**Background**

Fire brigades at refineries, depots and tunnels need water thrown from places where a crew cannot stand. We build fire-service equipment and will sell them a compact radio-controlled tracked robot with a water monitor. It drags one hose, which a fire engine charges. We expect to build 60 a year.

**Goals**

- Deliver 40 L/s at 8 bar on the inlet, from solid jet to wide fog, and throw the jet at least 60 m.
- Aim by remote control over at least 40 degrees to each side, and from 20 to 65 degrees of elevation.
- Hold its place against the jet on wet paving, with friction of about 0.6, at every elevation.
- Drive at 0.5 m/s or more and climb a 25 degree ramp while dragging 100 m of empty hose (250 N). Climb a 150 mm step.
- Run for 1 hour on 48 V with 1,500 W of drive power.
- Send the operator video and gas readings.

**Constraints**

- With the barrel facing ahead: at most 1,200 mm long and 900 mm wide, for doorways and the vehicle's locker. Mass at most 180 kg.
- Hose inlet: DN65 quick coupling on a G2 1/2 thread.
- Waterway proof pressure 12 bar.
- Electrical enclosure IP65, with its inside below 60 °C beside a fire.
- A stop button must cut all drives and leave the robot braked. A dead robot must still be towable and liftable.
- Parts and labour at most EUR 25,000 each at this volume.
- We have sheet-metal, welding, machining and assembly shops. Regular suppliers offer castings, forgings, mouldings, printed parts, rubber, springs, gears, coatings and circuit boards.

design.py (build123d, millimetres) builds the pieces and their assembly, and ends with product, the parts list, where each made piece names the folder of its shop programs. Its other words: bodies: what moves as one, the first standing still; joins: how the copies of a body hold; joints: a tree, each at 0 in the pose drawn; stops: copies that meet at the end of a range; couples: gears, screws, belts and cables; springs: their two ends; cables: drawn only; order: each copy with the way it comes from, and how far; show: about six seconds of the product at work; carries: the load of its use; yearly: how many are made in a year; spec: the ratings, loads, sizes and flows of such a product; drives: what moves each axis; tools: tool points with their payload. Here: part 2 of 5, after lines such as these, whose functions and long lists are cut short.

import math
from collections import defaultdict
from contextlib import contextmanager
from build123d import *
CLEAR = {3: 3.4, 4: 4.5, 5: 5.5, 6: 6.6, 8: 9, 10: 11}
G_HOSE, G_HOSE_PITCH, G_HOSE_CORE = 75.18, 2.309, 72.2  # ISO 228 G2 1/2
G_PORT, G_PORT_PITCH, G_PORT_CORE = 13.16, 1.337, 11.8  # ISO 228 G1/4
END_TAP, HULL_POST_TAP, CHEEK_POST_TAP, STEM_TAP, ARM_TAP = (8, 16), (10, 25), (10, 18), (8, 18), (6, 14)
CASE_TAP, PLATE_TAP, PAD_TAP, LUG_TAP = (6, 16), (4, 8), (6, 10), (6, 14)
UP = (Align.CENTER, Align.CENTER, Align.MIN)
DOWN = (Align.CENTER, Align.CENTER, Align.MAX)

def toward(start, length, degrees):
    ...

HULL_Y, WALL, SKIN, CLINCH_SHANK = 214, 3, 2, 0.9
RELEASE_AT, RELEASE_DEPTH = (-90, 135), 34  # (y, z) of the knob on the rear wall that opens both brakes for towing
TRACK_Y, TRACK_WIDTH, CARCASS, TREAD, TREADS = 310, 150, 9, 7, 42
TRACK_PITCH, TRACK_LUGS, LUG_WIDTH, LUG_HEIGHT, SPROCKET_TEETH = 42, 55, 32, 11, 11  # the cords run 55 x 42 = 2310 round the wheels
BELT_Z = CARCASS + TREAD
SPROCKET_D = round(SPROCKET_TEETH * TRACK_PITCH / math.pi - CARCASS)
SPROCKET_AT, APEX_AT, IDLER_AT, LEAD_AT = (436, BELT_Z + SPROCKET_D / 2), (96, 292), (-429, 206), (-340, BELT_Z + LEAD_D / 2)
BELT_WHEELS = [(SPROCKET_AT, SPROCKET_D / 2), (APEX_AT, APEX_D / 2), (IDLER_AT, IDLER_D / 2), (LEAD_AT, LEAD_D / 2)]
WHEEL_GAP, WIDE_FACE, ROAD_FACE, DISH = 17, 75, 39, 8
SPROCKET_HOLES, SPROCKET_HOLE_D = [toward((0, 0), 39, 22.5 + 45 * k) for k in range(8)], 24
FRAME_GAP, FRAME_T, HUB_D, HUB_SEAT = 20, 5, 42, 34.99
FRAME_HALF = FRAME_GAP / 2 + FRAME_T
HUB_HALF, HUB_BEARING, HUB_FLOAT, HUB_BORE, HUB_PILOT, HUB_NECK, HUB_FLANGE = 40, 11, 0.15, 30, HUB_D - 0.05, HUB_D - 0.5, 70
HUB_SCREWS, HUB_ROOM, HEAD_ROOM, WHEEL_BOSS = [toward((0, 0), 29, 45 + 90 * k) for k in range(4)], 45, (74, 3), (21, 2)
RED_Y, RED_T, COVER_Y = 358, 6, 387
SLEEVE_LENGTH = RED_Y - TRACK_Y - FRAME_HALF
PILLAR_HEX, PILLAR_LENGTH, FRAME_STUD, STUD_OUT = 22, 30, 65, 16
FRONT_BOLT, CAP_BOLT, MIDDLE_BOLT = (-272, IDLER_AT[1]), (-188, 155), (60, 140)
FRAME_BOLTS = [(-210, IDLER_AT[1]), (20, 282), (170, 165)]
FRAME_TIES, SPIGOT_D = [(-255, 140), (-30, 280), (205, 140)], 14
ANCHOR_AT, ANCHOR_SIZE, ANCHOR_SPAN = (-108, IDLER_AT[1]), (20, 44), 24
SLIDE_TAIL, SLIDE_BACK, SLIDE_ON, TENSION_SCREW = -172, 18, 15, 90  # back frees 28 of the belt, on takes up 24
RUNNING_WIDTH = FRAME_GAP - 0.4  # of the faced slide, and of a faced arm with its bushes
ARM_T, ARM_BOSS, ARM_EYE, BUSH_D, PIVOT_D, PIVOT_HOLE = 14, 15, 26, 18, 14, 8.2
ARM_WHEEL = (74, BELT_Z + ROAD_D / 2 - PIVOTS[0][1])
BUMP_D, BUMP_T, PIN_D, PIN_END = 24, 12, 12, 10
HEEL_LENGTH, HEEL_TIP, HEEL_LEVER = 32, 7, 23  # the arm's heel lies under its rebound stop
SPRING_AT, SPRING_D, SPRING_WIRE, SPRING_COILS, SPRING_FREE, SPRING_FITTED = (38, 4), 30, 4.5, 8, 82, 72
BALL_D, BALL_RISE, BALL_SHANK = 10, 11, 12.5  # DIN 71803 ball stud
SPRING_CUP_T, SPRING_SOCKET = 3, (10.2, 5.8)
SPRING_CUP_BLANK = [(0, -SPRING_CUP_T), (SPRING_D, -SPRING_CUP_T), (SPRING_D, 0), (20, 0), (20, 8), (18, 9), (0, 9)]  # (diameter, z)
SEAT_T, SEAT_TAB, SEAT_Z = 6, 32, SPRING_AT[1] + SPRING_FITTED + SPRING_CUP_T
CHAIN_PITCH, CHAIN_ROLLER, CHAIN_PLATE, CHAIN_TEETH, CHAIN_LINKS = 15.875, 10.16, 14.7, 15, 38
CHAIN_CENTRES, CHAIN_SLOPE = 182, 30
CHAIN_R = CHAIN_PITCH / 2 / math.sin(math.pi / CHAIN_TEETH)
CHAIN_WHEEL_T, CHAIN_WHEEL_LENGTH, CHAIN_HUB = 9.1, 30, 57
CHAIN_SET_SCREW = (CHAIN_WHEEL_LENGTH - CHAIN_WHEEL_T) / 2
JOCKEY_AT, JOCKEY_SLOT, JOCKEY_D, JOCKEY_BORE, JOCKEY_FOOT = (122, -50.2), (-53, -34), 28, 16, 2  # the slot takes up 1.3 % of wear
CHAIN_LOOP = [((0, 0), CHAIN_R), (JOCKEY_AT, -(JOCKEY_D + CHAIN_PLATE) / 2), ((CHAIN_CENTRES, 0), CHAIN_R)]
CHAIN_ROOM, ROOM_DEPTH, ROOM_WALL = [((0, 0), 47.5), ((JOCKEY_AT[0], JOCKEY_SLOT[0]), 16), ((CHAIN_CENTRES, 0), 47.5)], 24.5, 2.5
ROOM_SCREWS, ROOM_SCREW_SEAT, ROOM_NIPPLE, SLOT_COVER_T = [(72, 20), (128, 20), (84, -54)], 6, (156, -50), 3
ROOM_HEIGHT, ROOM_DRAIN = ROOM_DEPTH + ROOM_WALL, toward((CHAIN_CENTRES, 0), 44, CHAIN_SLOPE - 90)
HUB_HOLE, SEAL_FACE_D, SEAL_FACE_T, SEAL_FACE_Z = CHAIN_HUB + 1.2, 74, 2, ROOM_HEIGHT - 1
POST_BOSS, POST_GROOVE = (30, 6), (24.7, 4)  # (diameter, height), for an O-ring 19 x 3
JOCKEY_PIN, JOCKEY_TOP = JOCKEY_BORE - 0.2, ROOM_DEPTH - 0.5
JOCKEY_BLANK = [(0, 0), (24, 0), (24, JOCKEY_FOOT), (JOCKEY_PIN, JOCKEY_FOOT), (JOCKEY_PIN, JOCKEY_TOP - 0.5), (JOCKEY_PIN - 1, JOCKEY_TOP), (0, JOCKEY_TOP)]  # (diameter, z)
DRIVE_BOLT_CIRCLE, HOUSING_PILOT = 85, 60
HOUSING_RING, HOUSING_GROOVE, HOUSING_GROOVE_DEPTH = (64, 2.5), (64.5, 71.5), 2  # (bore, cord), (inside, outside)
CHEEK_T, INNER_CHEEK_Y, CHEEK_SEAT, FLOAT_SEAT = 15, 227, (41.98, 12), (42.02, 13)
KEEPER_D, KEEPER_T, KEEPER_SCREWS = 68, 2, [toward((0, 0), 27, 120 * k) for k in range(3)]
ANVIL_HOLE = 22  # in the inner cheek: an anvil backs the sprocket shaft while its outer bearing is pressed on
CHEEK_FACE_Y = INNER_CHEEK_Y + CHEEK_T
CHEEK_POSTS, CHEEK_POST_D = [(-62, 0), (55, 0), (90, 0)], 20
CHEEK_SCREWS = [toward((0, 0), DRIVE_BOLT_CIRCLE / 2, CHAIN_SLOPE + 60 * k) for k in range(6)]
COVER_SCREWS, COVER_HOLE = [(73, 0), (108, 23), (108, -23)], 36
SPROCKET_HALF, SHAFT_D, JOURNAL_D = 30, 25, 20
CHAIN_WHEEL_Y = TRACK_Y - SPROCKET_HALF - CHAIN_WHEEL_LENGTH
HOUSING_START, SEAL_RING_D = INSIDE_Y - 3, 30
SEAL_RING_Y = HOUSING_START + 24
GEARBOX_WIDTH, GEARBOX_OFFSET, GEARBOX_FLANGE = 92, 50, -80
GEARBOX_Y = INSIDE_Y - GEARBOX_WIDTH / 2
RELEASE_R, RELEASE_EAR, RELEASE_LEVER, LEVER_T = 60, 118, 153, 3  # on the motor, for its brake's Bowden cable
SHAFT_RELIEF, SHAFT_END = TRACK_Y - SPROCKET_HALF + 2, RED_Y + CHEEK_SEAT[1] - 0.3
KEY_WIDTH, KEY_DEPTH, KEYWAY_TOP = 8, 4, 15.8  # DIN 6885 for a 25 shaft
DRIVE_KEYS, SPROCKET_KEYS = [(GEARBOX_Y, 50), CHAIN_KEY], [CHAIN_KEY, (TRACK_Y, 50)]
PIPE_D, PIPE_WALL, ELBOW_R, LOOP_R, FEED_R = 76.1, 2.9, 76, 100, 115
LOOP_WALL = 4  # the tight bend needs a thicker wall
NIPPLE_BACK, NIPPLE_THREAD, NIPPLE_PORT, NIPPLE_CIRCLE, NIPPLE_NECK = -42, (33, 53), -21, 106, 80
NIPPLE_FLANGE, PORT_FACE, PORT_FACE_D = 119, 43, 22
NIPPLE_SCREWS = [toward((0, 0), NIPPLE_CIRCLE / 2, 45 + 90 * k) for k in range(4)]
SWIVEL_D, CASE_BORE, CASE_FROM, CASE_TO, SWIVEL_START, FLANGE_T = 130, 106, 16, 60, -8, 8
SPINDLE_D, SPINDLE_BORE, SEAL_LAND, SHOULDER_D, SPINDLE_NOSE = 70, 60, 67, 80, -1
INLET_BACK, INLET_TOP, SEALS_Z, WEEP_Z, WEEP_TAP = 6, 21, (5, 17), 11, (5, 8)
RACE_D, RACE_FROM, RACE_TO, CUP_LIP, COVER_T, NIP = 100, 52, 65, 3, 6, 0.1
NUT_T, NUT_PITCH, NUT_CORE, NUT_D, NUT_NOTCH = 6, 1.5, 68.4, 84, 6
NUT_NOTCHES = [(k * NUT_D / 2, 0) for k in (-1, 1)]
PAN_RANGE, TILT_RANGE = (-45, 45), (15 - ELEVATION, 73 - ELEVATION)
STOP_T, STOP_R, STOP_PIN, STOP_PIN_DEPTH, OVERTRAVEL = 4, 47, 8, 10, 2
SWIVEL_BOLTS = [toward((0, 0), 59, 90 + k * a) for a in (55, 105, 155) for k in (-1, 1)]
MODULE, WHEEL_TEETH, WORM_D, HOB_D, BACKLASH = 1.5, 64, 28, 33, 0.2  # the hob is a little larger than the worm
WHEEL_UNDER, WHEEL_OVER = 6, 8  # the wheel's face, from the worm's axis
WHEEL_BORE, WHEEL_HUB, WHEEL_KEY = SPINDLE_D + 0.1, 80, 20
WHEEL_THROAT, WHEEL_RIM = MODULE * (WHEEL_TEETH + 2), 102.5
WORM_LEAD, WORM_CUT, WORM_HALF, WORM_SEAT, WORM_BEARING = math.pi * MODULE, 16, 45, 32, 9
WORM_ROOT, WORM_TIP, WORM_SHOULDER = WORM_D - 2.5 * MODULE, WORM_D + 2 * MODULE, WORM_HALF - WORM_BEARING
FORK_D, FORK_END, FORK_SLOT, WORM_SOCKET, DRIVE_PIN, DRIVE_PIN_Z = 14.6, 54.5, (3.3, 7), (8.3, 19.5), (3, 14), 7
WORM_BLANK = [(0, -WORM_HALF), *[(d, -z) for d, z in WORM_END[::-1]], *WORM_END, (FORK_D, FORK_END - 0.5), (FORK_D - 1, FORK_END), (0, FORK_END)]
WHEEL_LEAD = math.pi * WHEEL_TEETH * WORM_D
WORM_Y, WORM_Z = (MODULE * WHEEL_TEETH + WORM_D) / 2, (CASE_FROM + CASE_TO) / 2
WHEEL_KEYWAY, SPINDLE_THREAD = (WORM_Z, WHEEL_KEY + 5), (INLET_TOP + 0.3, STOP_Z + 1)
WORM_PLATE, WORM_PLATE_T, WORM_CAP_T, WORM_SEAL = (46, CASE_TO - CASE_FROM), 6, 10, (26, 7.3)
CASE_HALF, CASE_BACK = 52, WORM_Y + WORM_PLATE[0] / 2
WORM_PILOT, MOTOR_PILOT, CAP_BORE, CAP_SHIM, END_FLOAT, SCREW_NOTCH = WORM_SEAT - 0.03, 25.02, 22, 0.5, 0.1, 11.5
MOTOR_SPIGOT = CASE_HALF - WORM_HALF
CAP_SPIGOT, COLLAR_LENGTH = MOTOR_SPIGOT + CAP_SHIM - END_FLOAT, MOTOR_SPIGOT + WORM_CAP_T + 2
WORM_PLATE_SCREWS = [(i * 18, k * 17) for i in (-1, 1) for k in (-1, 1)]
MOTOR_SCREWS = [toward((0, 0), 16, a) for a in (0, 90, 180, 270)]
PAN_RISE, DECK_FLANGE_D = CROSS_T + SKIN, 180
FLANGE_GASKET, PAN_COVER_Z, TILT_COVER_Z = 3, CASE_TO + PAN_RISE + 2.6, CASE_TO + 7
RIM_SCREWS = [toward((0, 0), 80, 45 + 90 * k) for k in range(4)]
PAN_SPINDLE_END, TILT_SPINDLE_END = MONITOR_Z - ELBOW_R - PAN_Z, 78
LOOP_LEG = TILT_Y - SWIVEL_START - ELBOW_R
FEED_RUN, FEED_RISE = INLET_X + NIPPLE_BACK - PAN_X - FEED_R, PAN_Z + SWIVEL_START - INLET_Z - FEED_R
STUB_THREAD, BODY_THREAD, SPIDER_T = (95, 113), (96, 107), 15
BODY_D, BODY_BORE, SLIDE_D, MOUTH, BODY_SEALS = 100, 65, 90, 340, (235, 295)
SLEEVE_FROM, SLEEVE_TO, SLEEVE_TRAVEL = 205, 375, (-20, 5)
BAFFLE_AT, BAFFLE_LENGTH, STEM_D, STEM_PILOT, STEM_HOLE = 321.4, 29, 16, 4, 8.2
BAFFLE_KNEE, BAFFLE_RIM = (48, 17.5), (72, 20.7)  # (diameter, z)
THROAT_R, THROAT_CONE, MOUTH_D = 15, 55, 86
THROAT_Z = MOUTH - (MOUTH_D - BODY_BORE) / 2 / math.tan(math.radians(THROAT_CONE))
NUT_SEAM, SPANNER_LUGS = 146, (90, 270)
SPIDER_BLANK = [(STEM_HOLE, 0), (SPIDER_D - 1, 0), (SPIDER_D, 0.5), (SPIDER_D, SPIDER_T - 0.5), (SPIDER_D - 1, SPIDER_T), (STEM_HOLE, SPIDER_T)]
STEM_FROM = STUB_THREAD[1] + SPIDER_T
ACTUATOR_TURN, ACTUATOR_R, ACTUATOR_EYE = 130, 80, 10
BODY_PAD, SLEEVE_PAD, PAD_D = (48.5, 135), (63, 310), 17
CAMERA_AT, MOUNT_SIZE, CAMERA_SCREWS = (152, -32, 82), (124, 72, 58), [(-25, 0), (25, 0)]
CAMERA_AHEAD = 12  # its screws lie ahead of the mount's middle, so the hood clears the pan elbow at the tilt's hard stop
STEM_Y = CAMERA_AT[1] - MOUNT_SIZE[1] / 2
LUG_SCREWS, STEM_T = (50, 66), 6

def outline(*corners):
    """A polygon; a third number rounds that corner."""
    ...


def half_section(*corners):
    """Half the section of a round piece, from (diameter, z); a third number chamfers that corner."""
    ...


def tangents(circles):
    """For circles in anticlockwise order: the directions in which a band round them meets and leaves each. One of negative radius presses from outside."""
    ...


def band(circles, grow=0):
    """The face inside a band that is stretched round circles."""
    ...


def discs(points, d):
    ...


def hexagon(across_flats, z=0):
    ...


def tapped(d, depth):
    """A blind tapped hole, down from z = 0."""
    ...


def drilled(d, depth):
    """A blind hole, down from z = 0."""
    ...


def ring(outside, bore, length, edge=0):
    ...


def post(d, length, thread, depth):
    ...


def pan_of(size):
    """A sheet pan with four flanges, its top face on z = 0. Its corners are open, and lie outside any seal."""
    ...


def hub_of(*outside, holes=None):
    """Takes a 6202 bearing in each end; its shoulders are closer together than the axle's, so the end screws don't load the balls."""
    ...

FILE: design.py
def make_lead_hub():
    """Both frame plates are screwed to its collar."""
    side = [(HUB_FLANGE, FRAME_GAP / 2, 0.5), (HUB_PILOT, FRAME_GAP / 2), (HUB_PILOT, FRAME_HALF), (HUB_NECK, FRAME_HALF + 1), (HUB_NECK, HUB_HALF, 0.8)]
    return hub_of(*[(d, -z, *edge) for d, z, *edge in side[::-1]], *side, holes=6)


def make_idler_hub():
    """Its flange is screwed to the slide."""
    half = RUNNING_WIDTH / 2
    return hub_of((HUB_NECK, -HUB_HALF, 0.8), (HUB_NECK, -half - 1), (HUB_PILOT, -half), (HUB_PILOT, half), (HUB_FLANGE, half, 0.5), (HUB_FLANGE, FRAME_HALF, 0.5),
                  (HUB_NECK, FRAME_HALF), (HUB_NECK, HUB_HALF, 0.8), holes=CLEAR[6])


def make_swing_arm():
    x, z = SPRING_AT[0], SPRING_AT[1] - BALL_RISE
    with BuildPart() as arm:
        with BuildSketch():
            add(band([((0, 0), ARM_BOSS), (ARM_WHEEL, ARM_EYE)]))
            add(band([((0, 0), ARM_BOSS), ((-HEEL_LENGTH, 0), HEEL_TIP)]))
            add(outline((x - 23, 20), (x - 14, z, 5), (x + 16, z, 5), (x + 43, 20)), mode=Mode.SUBTRACT)  # room for the spring's cup to rock
            Circle(BUSH_D / 2, mode=Mode.SUBTRACT)
            add(discs([ARM_WHEEL], HUB_D), mode=Mode.SUBTRACT)
        extrude(amount=ARM_T / 2, both=True)
        with Locations(Pos(x, z, 0) * Rot(-90, 0, 0)):
            add(tapped(*ARM_TAP), mode=Mode.SUBTRACT)
    return arm.part


def make_arm_bush():
    bore, seat, flange, face = PIVOT_D, BUSH_D + 0.04, BUSH_D + 5, RUNNING_WIDTH / 2
    with BuildPart() as bush:
        revolve(half_section((bore, 0.5), (seat, 0.5, 0.5), (seat, ARM_T / 2), (flange, ARM_T / 2), (flange, face), (bore, face)), Axis.Z)
    return bush.part


def make_pivot_sleeve():
    """Its bolt clamps it between the frame plates, so an arm comes out downward with the frame closed."""
    return ring(PIVOT_D - 0.08, PIVOT_HOLE, FRAME_GAP, 0.3)


def make_frame_pin():
    half, end, d = FRAME_GAP / 2, FRAME_HALF - 0.2, PIN_D - 0.08
    with BuildPart() as pin:
        revolve(half_section((0, -end), (PIN_END, -end, 1), (PIN_END, -half), (d, -half), (d, half), (PIN_END, half), (PIN_END, end, 1), (0, end)), Axis.Z)
    return pin.part


def make_bump_stop():
    return ring(BUMP_D, PIN_D - 0.3, BUMP_T)


def make_spring():
    return ring(SPRING_D, SPRING_D - 2 * SPRING_WIRE, SPRING_FITTED)


def make_spring_cup():
    """The lower one rocks on a ball stud and the upper one sits on a screw's head, so the spring stays straight."""
    bore, depth = SPRING_SOCKET
    floor = depth - SPRING_CUP_T
    with BuildPart() as cup:
        revolve(half_section(*SPRING_CUP_BLANK), Axis.Z)
        revolve(half_section((0, -SPRING_CUP_T), (bore, -SPRING_CUP_T), (bore, floor), (0, floor + 0.3 * bore)), Axis.Z, mode=Mode.SUBTRACT)
    return cup.part


def make_spring_seat():
    with BuildPart() as seat:
        with BuildSketch():
            Rectangle(SEAT_TAB + 8, FRAME_GAP - 0.2)
            Rectangle(SEAT_TAB - 0.3, 2 * FRAME_HALF - 0.4)
            Circle(3, mode=Mode.SUBTRACT)
        extrude(amount=SEAT_T)
    return seat.part


def make_idler_slide():
    front, back = FRONT_BOLT[0] - SLIDE_BACK - IDLER_AT[0], FRAME_BOLTS[0][0] + SLIDE_ON - IDLER_AT[0]
    tail = SLIDE_TAIL - IDLER_AT[0]
    with BuildPart() as slide:
        with BuildSketch():
            Circle(38)
            add(outline((0, -25), (tail, -25, 5), (tail, 25, 5), (0, 25)))
            Circle(HUB_D / 2, mode=Mode.SUBTRACT)
            add(discs(HUB_SCREWS, 6), mode=Mode.SUBTRACT)
            with Locations(((front + back) / 2, 0)):
                SlotCenterToCenter(back - front, 18.4, mode=Mode.SUBTRACT)
        extrude(amount=RUNNING_WIDTH / 2, both=True)
    return slide.part


def make_tension_block():
    with BuildPart() as block:
        Box(*ANCHOR_SIZE, FRAME_GAP)
        with GridLocations(0, ANCHOR_SPAN, 1, 2):
            Hole(3)
        with Locations(Plane.YZ):
            Hole(5)
    return block.part


def make_frame_spacer():
    half, end = FRAME_GAP / 2, FRAME_HALF - 0.5
    with BuildPart() as spacer:
        revolve(half_section((10.5, -end), (SPIGOT_D, -end, 0.6), (SPIGOT_D, -half), (18, -half), (18, half), (SPIGOT_D, half), (SPIGOT_D, end, 0.6), (10.5, end)), Axis.Z)
    return spacer.part


def make_frame_tie():
    return ring(12, 6, FRAME_GAP, 0.5)


def make_plate_spacer():
    return ring(20, 10.5, SLEEVE_LENGTH, 0.5)


def make_plate_pillar():
    """The nut of a frame stud; the side plate's screw goes into its other end."""
    with BuildPart() as pillar:
        extrude(hexagon(PILLAR_HEX), PILLAR_LENGTH)
        Hole(5)
    return pillar.part


def make_cover_sleeve():
    return ring(12, CLEAR[6], COVER_Y - RED_Y - CHEEK_T, 0.5)


def make_hull_post():
    return post(32, TRACK_Y - FRAME_HALF - HULL_Y, *HULL_POST_TAP)


def make_cheek_post():
    return post(CHEEK_POST_D, TRACK_Y - FRAME_HALF - CHEEK_FACE_Y, *CHEEK_POST_TAP)


def make_pivot_cap():
    with BuildPart() as cap:
        revolve(half_section((CLEAR[10], 0), (52, 0, 0.5), (52, 8, 2), (22.4, 8), (CLEAR[10], 2.3)), Axis.Z)  # countersunk for ISO 10642 M10
    return cap.part


# Track drive; z is the distance from the robot's middle

def drive_housing_blank():
    start, pilot = HOUSING_START, HOUSING_PILOT - 0.05
    with BuildPart(mode=Mode.PRIVATE) as blank:
        revolve(half_section((47, start, 0.5), (pilot, start, 0.5), (pilot, HULL_Y), (104, HULL_Y, 0.5), (104, INNER_CHEEK_Y, 0.5), (pilot, INNER_CHEEK_Y),
                             (pilot, CHEEK_FACE_Y, 0.5), (47, CHEEK_FACE_Y, 0.5), (47, CHEEK_FACE_Y - 7.5), (41, CHEEK_FACE_Y - 7.5), (41, SEAL_RING_Y), (47, SEAL_RING_Y)), Axis.Z)
    return blank.part


def make_drive_housing():
    """Two 6005 bearings from inside, a 30 x 47 x 7 seal from outside, an O-ring against the hull's wall."""
    with BuildPart() as housing:
        add(drive_housing_blank())
        with BuildSketch(Plane.XY.offset(HULL_Y)):
            Circle(HOUSING_GROOVE[1] / 2)
            Circle(HOUSING_GROOVE[0] / 2, mode=Mode.SUBTRACT)
        extrude(amount=HOUSING_GROOVE_DEPTH, mode=Mode.SUBTRACT)
        with Locations((0, 0, HULL_Y)):
            with PolarLocations(DRIVE_BOLT_CIRCLE / 2, 6):
                Hole(CLEAR[8] / 2)
    return housing.part


def make_inner_cheek():
    with BuildPart() as cheek:
        with BuildSketch():
            add(band(CHAIN_ROOM, ROOM_WALL))
            add(band([(CHEEK_POSTS[0], 16), ((0, 0), 54)]))
            Circle(HOUSING_PILOT / 2, mode=Mode.SUBTRACT)
            add(discs([(CHAIN_CENTRES, 0)], ANVIL_HOLE), mode=Mode.SUBTRACT)
            add(discs([ROOM_NIPPLE, ROOM_DRAIN], 6), mode=Mode.SUBTRACT)
            add(band([((JOCKEY_AT[0], y), CLEAR[8] / 2) for y in JOCKEY_SLOT]), mode=Mode.SUBTRACT)
        extrude(amount=-CHEEK_T)
        extrude(discs([(CHAIN_CENTRES, 0)], FLOAT_SEAT[0]), -FLOAT_SEAT[1], mode=Mode.SUBTRACT)  # 6004
        with Locations(*CHEEK_SCREWS):
            CounterSinkHole(CLEAR[8] / 2, 9, counter_sink_angle=90)
        with Locations(*[Pos(x, y, -CHEEK_T) * Rot(180, 0, 0) for x, y in CHEEK_POSTS]):
            CounterSinkHole(CLEAR[10] / 2, 11.2, counter_sink_angle=90)
        with Locations(*ROOM_SCREWS, *[Pos(CHAIN_CENTRES + x, y, -CHEEK_T) * Rot(180, 0, 0) for x, y in KEEPER_SCREWS]):
            add(tapped(*PLATE_TAP), mode=Mode.SUBTRACT)
    return cheek.part


def other_hand(piece):
    with BuildPart() as mirrored:
        add(piece)
        mirror(about=Plane.XZ, mode=Mode.REPLACE)
    return mirrored.part


def make_right_inner_cheek():
    return other_hand(make_inner_cheek())


def make_chain_case():
    """V-rings seal the hubs and O-rings the posts; its rim, the slot cover and the chain wheels' keys are bedded in sealant."""
    hubs, posts = [(0, 0), (CHAIN_CENTRES, 0)], CHEEK_POSTS[1:]
    with BuildPart() as case:
        extrude(band(CHAIN_ROOM, ROOM_WALL), ROOM_HEIGHT)
        fillet(case.edges().group_by(Axis.Z)[-1], 2)
        extrude(band(CHAIN_ROOM), ROOM_DEPTH, mode=Mode.SUBTRACT)
        extrude(discs(ROOM_SCREWS, 13), ROOM_DEPTH)
        with Locations(*[(x, y, ROOM_HEIGHT) for x, y in ROOM_SCREWS]):
            CounterBoreHole(CLEAR[4] / 2, 4, ROOM_HEIGHT - ROOM_SCREW_SEAT)
        extrude(discs(hubs, HUB_HOLE), ROOM_HEIGHT, mode=Mode.SUBTRACT)
        extrude(Plane.XY.offset(SEAL_FACE_Z) * discs(hubs, SEAL_FACE_D + 0.4), SEAL_FACE_T, mode=Mode.SUBTRACT)
        extrude(Plane.XY.offset(ROOM_HEIGHT) * discs(posts, POST_BOSS[0]), POST_BOSS[1])
        extrude(Plane.XY.offset(ROOM_HEIGHT) * discs(posts, POST_GROOVE[0]), POST_GROOVE[1], mode=Mode.SUBTRACT)
        extrude(discs(posts, CHEEK_POST_D + 0.5), ROOM_HEIGHT + POST_BOSS[1], mode=Mode.SUBTRACT)
    return case.part


def make_seal_face():
    return ring(SEAL_FACE_D, HUB_HOLE, SEAL_FACE_T)


def make_right_chain_case():
    return other_hand(make_chain_case())


def make_jockey_stud():
    with BuildPart() as stud:
        revolve(half_section(*JOCKEY_BLANK), Axis.Z)
        with Locations(Rot(180, 0, 0)):
            add(tapped(*END_TAP), mode=Mode.SUBTRACT)
    return stud.part


def make_jockey_roller():
    return ring(JOCKEY_D, JOCKEY_BORE, JOCKEY_TOP - JOCKEY_FOOT, 0.5)


def make_slot_cover():
    return ring(50, 8.4, SLOT_COVER_T)


def make_outer_cheek():
    shafts = [(0, 0), (CHAIN_CENTRES, 0)]
    with BuildPart() as cheek:
        with BuildSketch():
            add(band([(at, 36) for at in shafts]))
            add(band([(CHEEK_POSTS[0], 16), ((0, 0), 36)]))
            add(discs(shafts, 36), mode=Mode.SUBTRACT)
            add(discs(CHEEK_POSTS, CLEAR[10]), mode=Mode.SUBTRACT)
            add(discs(COVER_SCREWS, 6), mode=Mode.SUBTRACT)
        extrude(amount=-CHEEK_T)
        for at, (d, depth) in zip(shafts, (FLOAT_SEAT, CHEEK_SEAT)):
            extrude(discs([at], d), -depth, mode=Mode.SUBTRACT)  # 6004
        with Locations(shafts[1]):
            with Locations(*KEEPER_SCREWS):
                add(tapped(*PLATE_TAP), mode=Mode.SUBTRACT)
    return cheek.part


def make_bearing_keeper():
    with BuildPart() as keeper:
        add(ring(KEEPER_D, 37, KEEPER_T))
        extrude(discs(KEEPER_SCREWS, CLEAR[4]), KEEPER_T, mode=Mode.SUBTRACT)
    return keeper.part


def make_cheek_cover():
    """It is bedded in sealant over the anvil's hole, and keeps the chain's grease in."""
    with BuildPart() as cover:
        with BuildSketch():
            Circle(KEEPER_D / 2)
            add(discs(KEEPER_SCREWS, CLEAR[4]), mode=Mode.SUBTRACT)
        extrude(amount=KEEPER_T)
    return cover.part


def shaft_of(keys, *steps):
    start = steps[0][1]
    with BuildPart() as shaft:
        revolve(half_section((0, start), *steps, (JOURNAL_D, steps[-1][1]), (JOURNAL_D, SHAFT_END, 0.6), (0, SHAFT_END)), Axis.Z)
        with Locations(Pos(0, 0, SHAFT_END), Pos(0, 0, start) * Rot(180, 0, 0)):
            add(tapped(*END_TAP), mode=Mode.SUBTRACT)
        with BuildSketch(Plane.YZ.offset(SHAFT_D / 2 - KEY_DEPTH)):
            for middle, length in keys:
                with Locations((0, middle)):
                    SlotOverall(length, KEY_WIDTH, rotation=90)
        extrude(amount=KEY_DEPTH, mode=Mode.SUBTRACT)
    return shaft.part


def make_drive_shaft():
    return shaft_of(DRIVE_KEYS, (SHAFT_D, GEARBOX_Y - GEARBOX_WIDTH / 2 + 3, 1), (SHAFT_D, SHAFT_RELIEF), (SHAFT_D - 1, SHAFT_RELIEF + 2), (SHAFT_D - 1, RED_Y, 0.4))


def make_sprocket_shaft():
    """The end screw clamps bearing, spacer, sprocket and chain wheel against the collar."""
    return shaft_of(SPROCKET_KEYS, (JOURNAL_D, CHEEK_FACE_Y - CHEEK_SEAT[1] + 0.3, 0.6), (JOURNAL_D, CHEEK_FACE_Y), (SHAFT_D, CHEEK_FACE_Y), (31, CHEEK_FACE_Y + 3),
                    (31, CHAIN_WHEEL_Y), (SHAFT_D, CHAIN_WHEEL_Y), (SHAFT_D, TRACK_Y + SPROCKET_HALF - 0.5, 0.8))


def sprocket_gap():
    """The room for one lug, on +x."""
    root = SPROCKET_D / 2 - LUG_HEIGHT - 2
    return outline((root + 22, 14.5), (root, 7, 4.5), (root, -7, 4.5), (root + 22, -14.5))


def make_sprocket_half():
    bore = SHAFT_D + 0.03
    with BuildPart() as half:
        revolve(half_section((bore, 0, 0.5), (SPROCKET_D, 0), (SPROCKET_D, SPROCKET_HALF - 3, 1.5), (50, SPROCKET_HALF - 3), (44, SPROCKET_HALF), (bore, SPROCKET_HALF, 0.5)), Axis.Z)
        with BuildSketch():
            with PolarLocations(0, SPROCKET_TEETH):
                add(sprocket_gap())
        extrude(amount=WHEEL_GAP, mode=Mode.SUBTRACT)
        extrude(discs(SPROCKET_HOLES, SPROCKET_HOLE_D), SPROCKET_HALF, mode=Mode.SUBTRACT)
        Box(KEYWAY_TOP, KEY_WIDTH, SPROCKET_HALF, align=(Align.MIN, Align.CENTER, Align.MIN), mode=Mode.SUBTRACT)
    return half.part


def make_sprocket_spacer():
    bore, length = JOURNAL_D + 0.2, RED_Y - TRACK_Y - SPROCKET_HALF
    with BuildPart() as spacer:
        revolve(half_section((bore, 0, 0.5), (34, 0, 0.5), (34, length - 4), (26, length), (bore, length)), Axis.Z)
    return spacer.part


# Waterway

def pipe_of(lead, radius, angle, tail, wall=PIPE_WALL):
    """Starts at the origin along +z and bends toward +x."""
    with BuildPart() as pipe:
        with BuildLine(Plane.XZ):
            if lead:
                Line((0, 0), (0, lead))
            arc = CenterArc((radius, lead), radius, 180, -angle)
            if tail:
                end = toward((radius, lead), radius, 180 - angle)
                Line(end, toward(end, tail, 90 - angle))
        with BuildSketch():
            Circle(PIPE_D / 2)
            Circle(PIPE_D / 2 - wall, mode=Mode.SUBTRACT)
        sweep()
    return pipe.part


def make_feed_pipe():
    return pipe_of(FEED_RUN, FEED_R, 90, FEED_RISE)


def make_loop_pipe():
    return pipe_of(LOOP_LEG, LOOP_R, 180, 0, LOOP_WALL)


def make_elbow():
    return pipe_of(0, ELBOW_R, 90, 0)


def make_inlet_nipple():
    start, end = NIPPLE_THREAD
    with BuildPart() as nipple:
        revolve(half_section((70, NIPPLE_BACK), (PIPE_D, NIPPLE_BACK), (PIPE_D, -34), (90, -34, 1), (90, -FLANGE_T), (NIPPLE_FLANGE, -FLANGE_T, 0.5), (NIPPLE_FLANGE, 0, 0.5), (NIPPLE_NECK, 0),
                             (NIPPLE_NECK, start - 5, 1), (71, start - 5), (71, start), (G_HOSE, start), (G_HOSE, end, 1.6), (64, end), (64, NIPPLE_BACK + 10)), Axis.Z)
        with Locations(*NIPPLE_SCREWS):
            Hole(3)
        for side in (Plane.YZ, Plane.XZ):  # cooling branch and pressure sensor
            extrude(side * discs([(0, NIPPLE_PORT)], G_PORT), 50, mode=Mode.SUBTRACT)
            extrude(side.offset(PORT_FACE) * discs([(0, NIPPLE_PORT)], PORT_FACE_D), 5, mode=Mode.SUBTRACT)  # seat of its sealing washer, ISO 1179
    return nipple.part


def make_swivel_inlet():
    """Holds two seals; what passes the first leaves by the weep hole between them."""
    pilot, gap, floor = CASE_BORE - 0.05, SEAL_LAND + 0.3, SEAL_LAND + 5.8
    grooves = [c for d, z, half in ((floor, SEALS_Z[1], 2.4), (gap + 3, WEEP_Z, 1.25), (floor, SEALS_Z[0], 2.4))
               for c in ((gap, z + half), (d, z + half), (d, z - half), (gap, z - half))]
    with BuildPart() as inlet:
        revolve(half_section((70, SWIVEL_START), (PIPE_D, SWIVEL_START), (PIPE_D, -2), (96, -2, 3), (96, INLET_BACK), (SWIVEL_D, INLET_BACK, 1), (SWIVEL_D, CASE_FROM),
                             (pilot, CASE_FROM), (pilot, INLET_TOP, 0.5), (gap, INLET_TOP, 0.5), *grooves, (gap, SPINDLE_NOSE)), Axis.Z)
        extrude(discs(SWIVEL_BOLTS, CLEAR[6]), CASE_FROM, mode=Mode.SUBTRACT)
        with Locations(Pos(0, SWIVEL_D / 2, WEEP_Z) * Rot(-90, 0, 0)):
            add(tapped(*WEEP_TAP), mode=Mode.SUBTRACT)
            Cylinder(1.5, SWIVEL_D / 2, align=DOWN, mode=Mode.SUBTRACT)
        with Locations((0, -STOP_R, INLET_TOP)):
            add(drilled(STOP_PIN, STOP_PIN_DEPTH), mode=Mode.SUBTRACT)
    return inlet.part


def case_outline():
    with BuildSketch(mode=Mode.PRIVATE) as sketch:
        Circle(SWIVEL_D / 2)
        add(outline((-CASE_HALF, 0), (CASE_HALF, 0), (CASE_HALF, CASE_BACK), (-CASE_HALF, CASE_BACK)))
        fillet(sketch.vertices().filter_by(lambda v: 30 < v.Y < CASE_BACK - 1), 11)
    return sketch.sketch


def make_gear_case():
    with BuildPart() as case:
        with BuildSketch(Plane.XY.offset(CASE_FROM)):
            add(case_outline())
            Circle(CASE_BORE / 2, mode=Mode.SUBTRACT)
        extrude(amount=CASE_TO - CASE_FROM)
        with Locations(Pos(0, 0, CASE_TO), Pos(0, 0, CASE_FROM) * Rot(0, 180, 0)):
            with Locations(*SWIVEL_BOLTS):
                add(tapped(*CASE_TAP), mode=Mode.SUBTRACT)
        extrude(Plane.YZ * discs([(WORM_Y, WORM_Z)], WORM_SEAT), SWIVEL_D, both=True, mode=Mode.SUBTRACT)
        for way in (-1, 1):
            with Locations(Plane((way * CASE_HALF, WORM_Y, WORM_Z), x_dir=(0, 1, 0), z_dir=(way, 0, 0))):
                Box(WORM_PLATE[0] + 2, WORM_PLATE[1], 10, align=UP, mode=Mode.SUBTRACT)
                with Locations(*WORM_PLATE_SCREWS):
                    add(tapped(*PLATE_TAP), mode=Mode.SUBTRACT)
        extrude(Plane.XZ * discs([(0, WORM_Z)], 6), SWIVEL_D, mode=Mode.SUBTRACT)  # grease nipple
    return case.part


def spindle_of(cover_z, end):
    """The seals' land is smaller than the seat, so bearing, wheel and nut pass clear of it."""
    start, neck = SPINDLE_THREAD[0], cover_z + COVER_T + 1
    with BuildPart() as spindle:
        revolve(half_section((SPINDLE_BORE + 3, SPINDLE_NOSE), (SEAL_LAND - 2, SPINDLE_NOSE), (SEAL_LAND, SPINDLE_NOSE + 3), (SEAL_LAND, start), (SPINDLE_D, start, 0.9),
                             (SPINDLE_D, RACE_TO), (SHOULDER_D, RACE_TO, 0.5), (SHOULDER_D, neck, 1), (PIPE_D, neck), (PIPE_D, end), (70, end),
                             (SPINDLE_BORE, RACE_TO + 1), (SPINDLE_BORE, SPINDLE_NOSE + 6)), Axis.Z)
        with BuildSketch(Plane.YZ.offset(SPINDLE_D / 2 - 3)):
            with Locations((0, WHEEL_KEYWAY[0])):
                SlotOverall(WHEEL_KEYWAY[1], 5, rotation=90)
        extrude(amount=3, mode=Mode.SUBTRACT)
    return spindle.part


def make_pan_spindle():
    return spindle_of(PAN_COVER_Z, PAN_SPINDLE_END)


def make_tilt_spindle():
    return spindle_of(TILT_COVER_Z, TILT_SPINDLE_END)


def make_ring_nut():
    with BuildPart() as nut:
        add(ring(NUT_D, SPINDLE_D, NUT_T, 0.5))
        extrude(discs(NUT_NOTCHES, NUT_NOTCH), NUT_T, mode=Mode.SUBTRACT)  # for a hook spanner
    return nut.part


def stop_ring_of(low, high):
    """Two lugs that meet the pin, which stands on -x, just past the ends of the range."""
    with BuildPart() as stop:
        with BuildSketch():
            Circle(NUT_D / 2)
            for way, turn in ((1, high + OVERTRAVEL), (-1, low - OVERTRAVEL)):
                flank = way * STOP_PIN / 2
                add(Rot(0, 0, -turn) * outline((-38, flank), (-51, flank), (-49.5, way * 13, 2), (-33, way * 21)))
            Circle(SPINDLE_D / 2 + 0.15, mode=Mode.SUBTRACT)
            Rectangle(SPINDLE_D / 2 + 2.3, 5.2, align=(Align.MIN, Align.CENTER), mode=Mode.SUBTRACT)
        extrude(amount=STOP_T)
    return stop.part


def make_pan_stop():
    return stop_ring_of(*PAN_RANGE)


def make_tilt_stop():
    return stop_ring_of(-TILT_RANGE[1], -TILT_RANGE[0])


def bearing_cup_of(foot, cover_z):
    """The cover nips the bearing's outer ring onto the lip, so no plate's thickness sets the bearing."""
    pilot, floor, top = CASE_BORE - 0.05, RACE_FROM - CUP_LIP, cover_z - NIP
    with BuildPart() as cup:
        revolve(half_section((90, floor), (pilot, floor, 2.5), (pilot, foot), (SWIVEL_D, foot), (SWIVEL_D, top, 0.3), (RACE_D, top, 0.5), (RACE_D, RACE_FROM), (90, RACE_FROM)), Axis.Z)
        extrude(discs(SWIVEL_BOLTS, CLEAR[6]), top, mode=Mode.SUBTRACT)
    return cup.part


def make_pan_cup():
    return bearing_cup_of(CASE_TO + PAN_RISE, PAN_COVER_Z)


def make_tilt_cup():
    return bearing_cup_of(CASE_TO, TILT_COVER_Z)

def swivel_cover_of(face, *rim):
    """Holds the bearing against the water's thrust, and a weather seal. Inlet, cup and cover are laid on in flange sealant."""
    spigot, gap, top = RACE_D - 0.05, SHOULDER_D + 0.3, face + COVER_T
    with BuildPart(mode=Mode.PRIVATE) as cover:
        revolve(half_section((90, RACE_TO), (spigot, RACE_TO, 0.5), (spigot, face), *rim, (rim[-1][0], top, 1.5), (gap, top), (gap, top - 2), (gap + 3, top - 2),
                             (gap + 3, top - 4.7), (gap, top - 4.7), (gap, RACE_TO + 1, 0.5), (90, RACE_TO + 1)), Axis.Z)
        extrude(discs(SWIVEL_BOLTS, CLEAR[6]), top, mode=Mode.SUBTRACT)
    return cover.part


def make_deck_flange():
    with BuildPart() as flange:
        add(swivel_cover_of(PAN_COVER_Z, (DECK_FLANGE_D, PAN_COVER_Z)))
        with Locations(*[(x, y, PAN_COVER_Z + COVER_T) for x, y in RIM_SCREWS]):
            CounterSinkHole(CLEAR[4] / 2, 4.5, counter_sink_angle=90)
    return flange.part


def make_tilt_cover():
    return swivel_cover_of(TILT_COVER_Z, (SWIVEL_D, TILT_COVER_Z))


def throat_rise(z):
    """How much further out the hob cuts; it is fed up through the wheel's lower face and stops at the worm's axis, z = 0."""
    return HOB_D / 2 - math.sqrt(HOB_D ** 2 / 4 - max(z, 0) ** 2)


def tooth_gap(z):
    """A section of the gap beside the tooth on +x: involutes of 20 degrees that follow the worm's curve."""
    pitch, rise = MODULE * WHEEL_TEETH / 2, throat_rise(z)
    base, root, top = pitch * math.cos(math.radians(20)), pitch - 1.25 * MODULE + rise, WHEEL_RIM / 2 + 0.2
    width = WORM_LEAD / 2 + BACKLASH - 2 * rise * math.tan(math.radians(20))
    middle = 180 / WHEEL_TEETH + 360 * z / WHEEL_LEAD

    def involute(r):
        return math.tan(math.acos(base / r)) - math.acos(base / r)

    near, far = ([toward((0, 0), r, middle + way * math.degrees(width / (2 * pitch) + involute(r) - involute(pitch))) for r in (root, (root + top) / 2, top)] for way in (-1, 1))
    with BuildSketch(Plane.XY.offset(z), mode=Mode.PRIVATE) as gap:
        with BuildLine():
            ThreePointArc(*near)
            Line(near[2], far[2])
            ThreePointArc(*far[::-1])
            Line(far[0], near[0])
        make_face()
    return gap.sketch


def worm_wheel_blank():
    hub = RACE_FROM - WORM_Z
    with BuildPart(mode=Mode.PRIVATE) as blank:
        revolve(half_section((WHEEL_BORE, -WHEEL_UNDER, 0.5), (WHEEL_THROAT, -WHEEL_UNDER, 1), (WHEEL_THROAT, 0), (WHEEL_RIM, 0), (WHEEL_RIM, WHEEL_OVER),
                             (WHEEL_HUB, WHEEL_OVER), (WHEEL_HUB, hub), (WHEEL_BORE, hub, 0.5)), Axis.Z)
        Torus(WORM_Y, WORM_Y - WHEEL_THROAT / 2, mode=Mode.SUBTRACT)
    return blank.part


def make_worm_wheel():
    """Half-throated: above the worm's axis the teeth wrap the worm, and below it they run out straight, so the spindle drops into a finished case."""
    with BuildPart(mode=Mode.PRIVATE) as gap:
        loft([tooth_gap(k * (WHEEL_UNDER + 0.5) / 2) for k in range(-2, 1)])
        loft([tooth_gap(k * (WHEEL_OVER + 0.5) / 3) for k in range(4)])
    with BuildPart() as wheel:
        add(worm_wheel_blank())
        Box(SPINDLE_D / 2 + 2.3, 5, 2 * (RACE_FROM - WORM_Z), align=(Align.MIN, Align.CENTER, Align.CENTER), mode=Mode.SUBTRACT)
        with PolarLocations(0, WHEEL_TEETH):
            add(gap.part, mode=Mode.SUBTRACT)
    return wheel.part


def worm_gap(d):
    """Width of the worm's groove at a diameter."""
    return WORM_LEAD / 2 + (d - WORM_D) * math.tan(math.radians(20))


def make_worm():
    """One start, right hand, 3.1 degrees of lead: it locks itself down to a friction of 0.05. The motor is at +z."""
    over = WORM_TIP + 1
    with BuildPart(mode=Mode.PRIVATE) as groove:
        with BuildLine():
            Helix(WORM_LEAD, WORM_LEAD, WORM_D / 2)
        sweep(half_section(*[(d, way * worm_gap(d) / 2) for d, way in ((WORM_ROOT, -1), (over, -1), (over, 1), (WORM_ROOT, 1))]), is_frenet=True)
    with BuildPart() as worm:
        revolve(half_section(*WORM_BLANK), Axis.Z)
        for turn in range(-4, 4):
            add(Pos(0, 0, turn * WORM_LEAD) * groove.part, mode=Mode.SUBTRACT)
        with Locations((0, 0, FORK_END)):
            add(drilled(*WORM_SOCKET), mode=Mode.SUBTRACT)
            Box(FORK_D + 1, *FORK_SLOT, align=DOWN, mode=Mode.SUBTRACT)
        with Locations(Pos(0, 0, -WORM_HALF) * Rot(180, 0, 0)):
            add(tapped(*END_TAP), mode=Mode.SUBTRACT)
    return worm.part


def worm_plate_of(bore, t, spigot=0):
    """Its face z = 0 is laid on in flange sealant."""
    with BuildPart(mode=Mode.PRIVATE) as plate:
        with BuildSketch():
            RectangleRounded(*WORM_PLATE, 3)
            Circle(bore / 2, mode=Mode.SUBTRACT)
            add(discs(WORM_PLATE_SCREWS, CLEAR[4]), mode=Mode.SUBTRACT)
        extrude(amount=t)
        if spigot:
            revolve(half_section((bore, -spigot), (WORM_PILOT, -spigot), (WORM_PILOT, 0), (bore, 0)), Axis.Z)
    return plate.part


def make_cap_shim():
    return worm_plate_of(WORM_SEAT + 0.5, CAP_SHIM)


def make_worm_cap():
    with BuildPart() as cap:
        add(worm_plate_of(CAP_BORE, WORM_CAP_T, CAP_SPIGOT))
        with Locations((0, 0, WORM_CAP_T)):
            CounterSinkHole(WORM_SEAL[0] / 2, WORM_SEAL[0] / 2 + 0.3, WORM_SEAL[1], 90)
    return cap.part


def make_hand_collar():
    """The worm's seal runs on it."""
    with BuildPart() as collar:
        revolve(half_section((8.2, 0), (19, 0, 0.3), (19, 2), (15, 2), (15, COLLAR_LENGTH, 0.8), (8.2, COLLAR_LENGTH)), Axis.Z)
    return collar.part


def make_motor_plate():
    with BuildPart() as plate:
        add(worm_plate_of(MOTOR_PILOT, WORM_PLATE_T, MOTOR_SPIGOT))
        extrude(discs(MOTOR_SCREWS, SCREW_NOTCH), -MOTOR_SPIGOT, mode=Mode.SUBTRACT)
        with Locations(Rot(180, 0, 0)):
            with Locations(*MOTOR_SCREWS):
                CounterSinkHole(CLEAR[4] / 2, 4.5, counter_sink_angle=90)
    return plate.part


def make_barrel_stub():
    start, end = STUB_THREAD
    with BuildPart() as stub:
        revolve(half_section((70, ELBOW_R), (PIPE_D, ELBOW_R), (PIPE_D, 83), (88, 83, 1.5), (88, start - 4.7), (70, start - 4.7), (70, start), (G_HOSE, start), (G_HOSE, end, 1.6),
                             (63, end), (63, 86)), Axis.Z)
    return stub.part


def pad_cut(pad):
    """A spot face with an M6 hole, on the +x side of a round piece."""
    with BuildPart(mode=Mode.PRIVATE) as cut:
        with Locations(Pos(pad[0], 0, pad[1]) * Rot(0, 90, 0)):
            Cylinder(PAD_D / 2, 10, align=UP)
            add(tapped(*PAD_TAP))
    return cut.part


def nozzle_blank():
    back, (start, end), d = STUB_THREAD[0] - 4.7, BODY_THREAD, SLIDE_D - 0.2
    seam = [(BODY_D, NUT_SEAM), (BODY_D - 2, NUT_SEAM), (BODY_D - 2, NUT_SEAM + 2), (BODY_D, NUT_SEAM + 2)]
    grooves = [c for z in BODY_SEALS for c in ((d, z - 2), (85, z - 2), (85, z + 2), (d, z + 2))]
    with BuildPart(mode=Mode.PRIVATE) as body:
        revolve(half_section((75.8, back, 0.5), (BODY_D, back, 5), *seam, (BODY_D, SLEEVE_FROM + SLEEVE_TRAVEL[0], 1), (d, SLEEVE_FROM + SLEEVE_TRAVEL[0]), *grooves, (d, MOUTH, 1),
                             (MOUTH_D, MOUTH), (BODY_BORE, THROAT_Z), (BODY_BORE, STEM_FROM), (G_HOSE_CORE, STEM_FROM), (G_HOSE_CORE, STUB_THREAD[1]), (76, STUB_THREAD[1]), (76, end),
                             (G_HOSE, end), (G_HOSE, start), (75.8, start)), Axis.Z)
        fillet(body.edges().filter_by(GeomType.CIRCLE).filter_by_position(Axis.Z, THROAT_Z - 0.1, THROAT_Z + 0.1), THROAT_R)
    return body.part


def spanner_lugs():
    return [Rot(0, 0, angle - ACTUATOR_TURN) * Pos(BODY_D / 2, 0, BODY_PAD[1]) * Rot(0, 90, 0) for angle in SPANNER_LUGS]


def make_nozzle_body():
    with BuildPart() as body:
        add(nozzle_blank())
        add(pad_cut(BODY_PAD), mode=Mode.SUBTRACT)
        with Locations(*spanner_lugs()):
            add(tapped(*PAD_TAP), mode=Mode.SUBTRACT)
    return body.part


def make_pattern_sleeve():
    bead, rim = SLEEVE_FROM + 8, SLEEVE_TO - 10
    with BuildPart() as sleeve:
        revolve(half_section((SLIDE_D + 2, SLEEVE_FROM), (108, SLEEVE_FROM, 1.5), (108, bead), (106, bead), (106, bead + 2), (108, bead + 2), (140, rim), (146, rim, 1),
                             (146, SLEEVE_TO, 2), (136, SLEEVE_TO), (SLIDE_D + 1, SLEEVE_TO - 13), (SLIDE_D + 1, 325), (SLIDE_D, 324),
                             (SLIDE_D, SLEEVE_FROM + 3)), Axis.Z)  # the mouth is a cone of 120 degrees
        add(pad_cut(SLEEVE_PAD), mode=Mode.SUBTRACT)
    return sleeve.part


def spider_windows():
    with BuildSketch(mode=Mode.PRIVATE) as windows:
        Circle(30)
        Circle(11, mode=Mode.SUBTRACT)
        with PolarLocations(20, 3):
            Rectangle(24, 6.5, mode=Mode.SUBTRACT)
        fillet(windows.vertices(), 6.5)
    return windows.sketch


def make_spider():
    with BuildPart() as spider:
        revolve(half_section(*SPIDER_BLANK), Axis.Z)
        extrude(spider_windows(), SPIDER_T, mode=Mode.SUBTRACT)
    return spider.part


def make_baffle_stem():
    return post(STEM_D, BAFFLE_AT + STEM_PILOT - STEM_FROM, *STEM_TAP)


def make_baffle():
    with BuildPart() as baffle:
        revolve(half_section((STEM_D + 0.1, 0, 0.5), (22, 0), BAFFLE_KNEE, BAFFLE_RIM, (BAFFLE_RIM[0], BAFFLE_LENGTH, 1), (10, BAFFLE_LENGTH), (10, STEM_PILOT),
                             (STEM_D + 0.1, STEM_PILOT)), Axis.Z)
    return baffle.part


def make_body_pillar():
    return ring(16, CLEAR[6], ACTUATOR_R - ACTUATOR_EYE / 2 - BODY_PAD[0], 0.5)


def make_sleeve_pillar():
    return ring(16, CLEAR[6], ACTUATOR_R - ACTUATOR_EYE / 2 - SLEEVE_PAD[0], 0.5)


def make_camera_lug():
    """x runs along the jet; the hollow edge lies on the back of the barrel's elbow."""
    with BuildPart() as lug:
        with BuildSketch():
            add(outline((LUG_SCREWS[0] - 9, STEM_Y), (LUG_SCREWS[1] + 9, STEM_Y), (LUG_SCREWS[1] + 9, 0), (LUG_SCREWS[0] - 9, 0)))
            add(discs([(ELBOW_R, ELBOW_R)], 2 * ELBOW_R + PIPE_D), mode=Mode.SUBTRACT)
        extrude(amount=6, both=True)
        with Locations(*[Pos(x, STEM_Y, 0) * Rot(90, 0, 0) for x in LUG_SCREWS]):
            add(tapped(*LUG_TAP), mode=Mode.SUBTRACT)
    return lug.part


def make_camera_stem():
    middle, low = sum(LUG_SCREWS) / 2, CAMERA_AT[0] - MOUNT_SIZE[2]
    back, front = CAMERA_AT[2] - 54, CAMERA_AT[2] + 54
    with BuildPart() as stem:
        with BuildSketch():
            add(outline((middle - 18, -16, 12), (middle + 18, -16, 12), (middle + 24, 58, 15), (front, 72, 8), (front, low + 46, 5), (back, low + 46, 5), (back, 72, 20), (middle - 18, 40, 20)))
            add(discs([(x, 0) for x in LUG_SCREWS], CLEAR[6]), mode=Mode.SUBTRACT)
        extrude(amount=STEM_T)
    return stem.part


def make_camera_mount():
    with BuildPart() as mount:
        add(pan_of(MOUNT_SIZE))
        extrude(Pos(CAMERA_AHEAD, 0) * discs(CAMERA_SCREWS, CLEAR[6]), -SKIN, mode=Mode.SUBTRACT)
    return mount.part


# Bought parts

def places_round(circles, cord, count):
    """Even steps along a band whose cords run at a distance from the circles, from the middle of the first wrap; x points outward."""
    runs = []
    for k, ((at, r), (on, off)) in enumerate(zip(circles, tangents(circles))):
        following, q = circles[(k + 1) % len(circles)]
        runs.append((at, r, on, math.radians(off - on) * (r + cord), math.dist(toward(at, r, off), toward(following, q, off))))
    length, places = sum(arc + straight for *_, arc, straight in runs), []
    for k in range(count):
        s = (runs[0][3] / 2 + k * length / count) % length
        for at, r, on, arc, straight in runs:
            if s <= arc + straight:
                angle = on + math.degrees(min(s, arc) / (r + cord))
                places.append(Pos(*toward(toward(at, r, angle), max(s - arc, 0), angle + 90)) * Rot(0, 0, angle))
                break
            s -= arc + straight
    return places


def belt_places(count):
    return places_round(BELT_WHEELS, CARCASS / 2, count)


def make_track():
    third = TRACK_WIDTH / 3
    with BuildPart() as track:
        for start, stagger in ((-1.5 * third, 0), (-0.5 * third, 7), (0.5 * third, 0)):
            bar = Pos(0, stagger) * outline((2, -16), (BELT_Z, -9), (BELT_Z, 9), (2, 16))
            with BuildSketch(Plane.XY.offset(start)):
                add(band(BELT_WHEELS, CARCASS))
                with Locations(*belt_places(TREADS)):
                    add(bar)
                add(band(BELT_WHEELS, BELT_Z), mode=Mode.INTERSECT)
                add(band(BELT_WHEELS), mode=Mode.SUBTRACT)
            extrude(amount=third)
        with BuildSketch():
            with Locations(*belt_places(TRACK_LUGS)):
                add(outline((3, -10), (3, 10), (-LUG_HEIGHT, 5), (-LUG_HEIGHT, -5)))
        extrude(amount=LUG_WIDTH / 2, both=True)
    return track.part


def chain_places():
    return places_round(CHAIN_LOOP, CHAIN_TEETH * CHAIN_PITCH / math.tau - CHAIN_R, CHAIN_LINKS)


def key_angles():
    """Of drive shaft and sprocket shaft, with chain and lugs in mesh."""
    step, lug = 360 / CHAIN_TEETH, belt_places(TRACK_LUGS)[0].orientation.Z
    top, low = (pin.orientation.Z - CHAIN_SLOPE for pin in chain_places()[::CHAIN_LINKS // 2])
    return top - 3 * step, min((low + k * step for k in range(CHAIN_TEETH)), key=lambda a: abs(math.remainder(a - lug, 360 / SPROCKET_TEETH)))


def make_chain():
    """ISO 606 10B-1, with straight plates."""
    pins = [tuple(pin.position) for pin in chain_places()]
    with BuildPart() as chain:
        with BuildSketch(Plane.XY.offset(4.8), Plane.XY.offset(-8.3)):
            add(band(CHAIN_LOOP, CHAIN_PLATE / 2))
            add(band(CHAIN_LOOP, -CHAIN_PLATE / 2), mode=Mode.SUBTRACT)
        extrude(amount=3.5)
        extrude(discs(pins, CHAIN_ROLLER), 4.8, both=True)
        extrude(discs(pins, 5.08), 9.8, both=True)
    return chain.part


def make_chain_wheel():
    half, seat = CHAIN_WHEEL_T / 2, 0.51 * CHAIN_ROLLER
    with BuildPart() as wheel:
        revolve(half_section((SHAFT_D, -half), (65, -half), (83.2, 2 - half), (83.2, half - 2), (65, half), (CHAIN_HUB, half),
                             (CHAIN_HUB, CHAIN_WHEEL_LENGTH - half, 1), (SHAFT_D, CHAIN_WHEEL_LENGTH - half)), Axis.Z)
        with BuildSketch():
            with PolarLocations(CHAIN_R, CHAIN_TEETH):
                add(band([((0, 0), seat), ((5, 0), seat + 2.3)]))
        extrude(amount=half, both=True, mode=Mode.SUBTRACT)
        Box(KEYWAY_TOP, KEY_WIDTH, 2 * CHAIN_WHEEL_LENGTH, align=(Align.MIN, Align.CENTER, Align.CENTER), mode=Mode.SUBTRACT)
        extrude(Plane.YZ * discs([(0, CHAIN_SET_SCREW)], 6), CHAIN_HUB / 2 + 1, mode=Mode.SUBTRACT)
    return wheel.part


GEARBOX_HOLES = [toward((0, 0), DRIVE_BOLT_CIRCLE / 2, 60 * k) for k in range(6)]
MOTOR_HOLES = [toward((0, 0), 45, 45 + 90 * k) for k in range(4)]  # 80 frame: pilot 70, bolt circle 90


def make_gearbox():
    half = GEARBOX_WIDTH / 2
    face = Plane((GEARBOX_FLANGE, GEARBOX_OFFSET, 0), x_dir=(0, 1, 0), z_dir=(1, 0, 0))
    with BuildPart() as box:
        extrude(outline((-60, -60, 25), (60, -60, 25), (60, 84, 12), (-60, 84, 12)), half - 6, both=True)
        Cylinder(51, GEARBOX_WIDTH)
        extrude(face * discs([(0, 0)], 66), 22)
        with BuildSketch(face):
            RectangleRounded(80, 80, 6)
            add(discs(MOTOR_HOLES, 5), mode=Mode.SUBTRACT)
        extrude(amount=12)
        extrude(face * discs([(0, 0)], 70.05), 4, mode=Mode.SUBTRACT)
        extrude(face * discs([(0, 0)], 27.1), 40, mode=Mode.SUBTRACT)
        extrude(face.offset(40) * discs([(0, 0)], 31.1), 90, mode=Mode.SUBTRACT)
        Hole(20.1)
        Cylinder(GEARBOX_OFFSET - 11, 26, mode=Mode.SUBTRACT)
        for side in (Plane.XY.offset(half), Plane.YX.offset(half)):
            extrude(Pos(side.origin) * discs([(0, 0)], HOUSING_PILOT), 3, both=True, mode=Mode.SUBTRACT)
            extrude(Pos(side.origin) * discs(GEARBOX_HOLES, 8), 17, both=True, mode=Mode.SUBTRACT)
    return box.part


def make_gearbox_input():
    with BuildPart() as shaft:
        revolve(half_section((19, -4.2), (27, -4.2), (27, -40.1), (31, -40.1), (31, -129.9), (0, -129.9), (0, -38), (19, -38)), Axis.Z)
        extrude(Pos(9.3, 0) * outline((-3, -3), (3, -3), (3, 3), (-3, 3)), -36, mode=Mode.SUBTRACT)
    return shaft.part


def make_gearbox_output():
    with BuildPart() as hollow:
        Cylinder(GEARBOX_OFFSET - 16, 24)
        Cylinder(20, GEARBOX_WIDTH - 8)
        Cylinder(15.9, GEARBOX_WIDTH - 6)
        Hole(SHAFT_D / 2 + 0.01)
        Box(KEYWAY_TOP, KEY_WIDTH, GEARBOX_WIDTH, align=(Align.MIN, Align.CENTER, Align.CENTER), mode=Mode.SUBTRACT)
    return hollow.part


def rotor_section(gap):
    return half_section((0, -35), (19 + gap, -35, 1), (19 + gap, 20 - gap), (42 + 8 * gap, 20 - gap), (42 + 8 * gap, 100 + gap), (15 + gap, 100 + gap), (15 + gap, 168 + gap), (0, 168 + gap))


def make_drive_rotor():
    with BuildPart() as rotor:
        revolve(rotor_section(0), Axis.Z)
        with Locations((9, 0, -20)):
            Box(6, 6, 25)  # key
    return rotor.part


def make_drive_motor():
    with BuildPart() as motor:
        with BuildSketch():
            RectangleRounded(80, 80, 6)
            add(discs(MOTOR_HOLES, CLEAR[5]), mode=Mode.SUBTRACT)
        extrude(amount=10)
        with BuildSketch(Plane.XY.offset(10)) as stator:
            Rectangle(80, 80)
            chamfer(stator.vertices(), 24)
        extrude(amount=112)
        revolve(half_section((0, -3), (70, -3), (70, 122), (78, 122), (78, 158, 2), (60, 158), (60, 176, 3), (0, 176)), Axis.Z)  # pilot, brake, encoder
        revolve(rotor_section(0.1), Axis.Z, mode=Mode.SUBTRACT)
        with Locations((43, 0, 100), (42, 0, 140)):
            Box(14, 24, 24)  # power and signal sockets
        for z in (RELEASE_EAR, RELEASE_LEVER):  # the Bowden cable's abutment, and the brake's release lever
            extrude(Plane.XY.offset(z) * outline((36, -6), (RELEASE_R + 6, -9, 6), (RELEASE_R + 6, 9, 6), (36, 6)), LEVER_T)
    return motor.part


def make_release_knob():
    return panel_part(12, RELEASE_DEPTH, (20, 0), (20, 5, 1), (9, 5), (9, 20), (34, 22), (34, 32, 3), (0, 32))


def make_v_ring():
    """It is stretched onto the hub and turns with it; its lip presses on z = 0."""
    bore = CHAIN_HUB - 1.5
    with BuildPart() as seal:
        revolve(half_section((bore, 2), (66, -0.2), (67, 0.6), (60, 2.8), (65, 3.8), (65, 7), (bore, 7)), Axis.Z)
    return seal.part


def make_shaft_seal():
    with BuildPart() as seal:
        revolve(half_section((30, 0), (47, 0, 0.5), (47, 7, 0.5), (43, 7), (43, 2), (35, 2), (35, 6.5), (33, 6.5), (30, 5), (32.5, 2), (30, 0.8)), Axis.Z)
    return seal.part


def make_seal_ring():
    return ring(SEAL_RING_D, SHAFT_D, 17, 0.8)


def make_worm_seal():
    with BuildPart() as seal:
        revolve(half_section((15, 0), (26, 0, 0.5), (26, 7, 0.5), (23, 7), (23, 2), (19, 2), (19, 6.5), (17.5, 6.5), (15, 5), (17, 2), (15, 0.8)), Axis.Z)
    return seal.part


def make_ball_stud():
    with BuildPart() as stud:
        revolve(half_section((0, -BALL_SHANK), (6, -BALL_SHANK, 0.6), (6, 0), (5, 3), (5, BALL_RISE), (0, BALL_RISE)), Axis.Z)
        extrude(hexagon(8), 2.5)
        with Locations((0, 0, BALL_RISE)):
            Sphere(BALL_D / 2)
    return stud.part


def make_grease_nipple():
    with BuildPart() as nipple:
        add(panel_part(6, 5.5, (6, 3), (4.5, 5), (6.5, 7.5), (4, 10.5), (0, 10.5)))
        extrude(hexagon(7), 3)
    return nipple.part


def make_gear_motor():
    with BuildPart() as gearbox:
        revolve(half_section((8.2, 2.5), (25, 2.5), (25, 0), (42, 0, 0.4), (42, -50, 0.4), (0, -50), (0, -8), (8.2, -8)), Axis.Z)
        extrude(discs(MOTOR_SCREWS, 4), -8, mode=Mode.SUBTRACT)
    return gearbox.part


def make_gear_motor_can():
    with BuildPart() as can:
        revolve(half_section((0, -50), (41.8, -50), (41.8, -117, 1), (37.6, -117), (37.6, -131, 1), (0, -131)), Axis.Z)
        with Locations((0, 0, -131)):
            Box(24, 24, 12, align=DOWN)  # sealed side-entry plug: motor and encoder
    return can.part


def make_gear_motor_shaft():
    with BuildPart() as shaft:
        revolve(half_section((0, -8), (8, -8), (8, 22, 0.4), (0, 22)), Axis.Z)
        extrude(Plane.YZ * discs([(0, DRIVE_PIN_Z)], DRIVE_PIN[0]), 5, both=True, mode=Mode.SUBTRACT)
    return shaft.part


ACTUATOR_SPAN = SLEEVE_PAD[1] - BODY_PAD[1]


def make_actuator():
    with BuildPart() as case:
        extrude(Plane.YZ * band([((0, 0), 9), ((0, 14), 9)]), ACTUATOR_EYE / 2, both=True)
        with BuildSketch(Plane.XY.offset(12)):
            with Locations((4, 0)):
                RectangleRounded(46, 58, 12)
        extrude(amount=62)
        revolve(half_section((0, 70), (34, 70), (34, 138, 3), (14.2, 138), (14.2, 78), (0, 78)), Axis.Z)
        extrude(Plane.YZ * discs([(0, 0)], 6.2), ACTUATOR_EYE, both=True, mode=Mode.SUBTRACT)
    return case.part


def make_actuator_rod():
    with BuildPart() as rod:
        revolve(half_section((0, 100), (14, 100), (14, ACTUATOR_SPAN - 10), (0, ACTUATOR_SPAN - 10)), Axis.Z)
        extrude(Plane.YZ * band([((0, ACTUATOR_SPAN), 8), ((0, ACTUATOR_SPAN - 10), 4.5)]), ACTUATOR_EYE / 2, both=True)
        extrude(Plane.YZ * discs([(0, ACTUATOR_SPAN)], 6.2), ACTUATOR_EYE, both=True, mode=Mode.SUBTRACT)
    return rod.part


def make_hose_coupling():
    with BuildPart() as coupling:
        revolve(half_section((G_HOSE, 0), (88, 0, 2), (88, 24), (102, 28), (102, 52, 2), (64, 52), (64, 20), (G_HOSE, 20)), Axis.Z)
        with Locations((0, 0, 30)):
            with PolarLocations(51, 2, 45):
                Box(14, 28, 36, align=UP)  # claws
        with Locations((0, 0, 4)):
            with PolarLocations(45, 6):
                Box(8, 6, 24, align=UP)  # ribs for the key
    return coupling.part


def make_cooling_valve():
    """Its stud is tightened first, to any angle; the union nut then clamps the valve square to the rear wall."""
    with BuildPart() as valve:
        revolve(half_section((8, -10), (G_PORT, -10), (G_PORT, 18), (0, 18), (0, 10), (8, 10)), Axis.Z)
        extrude(hexagon(17) - discs([(0, 0)], 8), 8)
        extrude(hexagon(17, 10), 7)  # union nut
        with Locations((0, 0, 18)):
            Box(28, 56, 22, align=UP)
            Cylinder(13, 56, align=UP)  # coil
    return valve.part
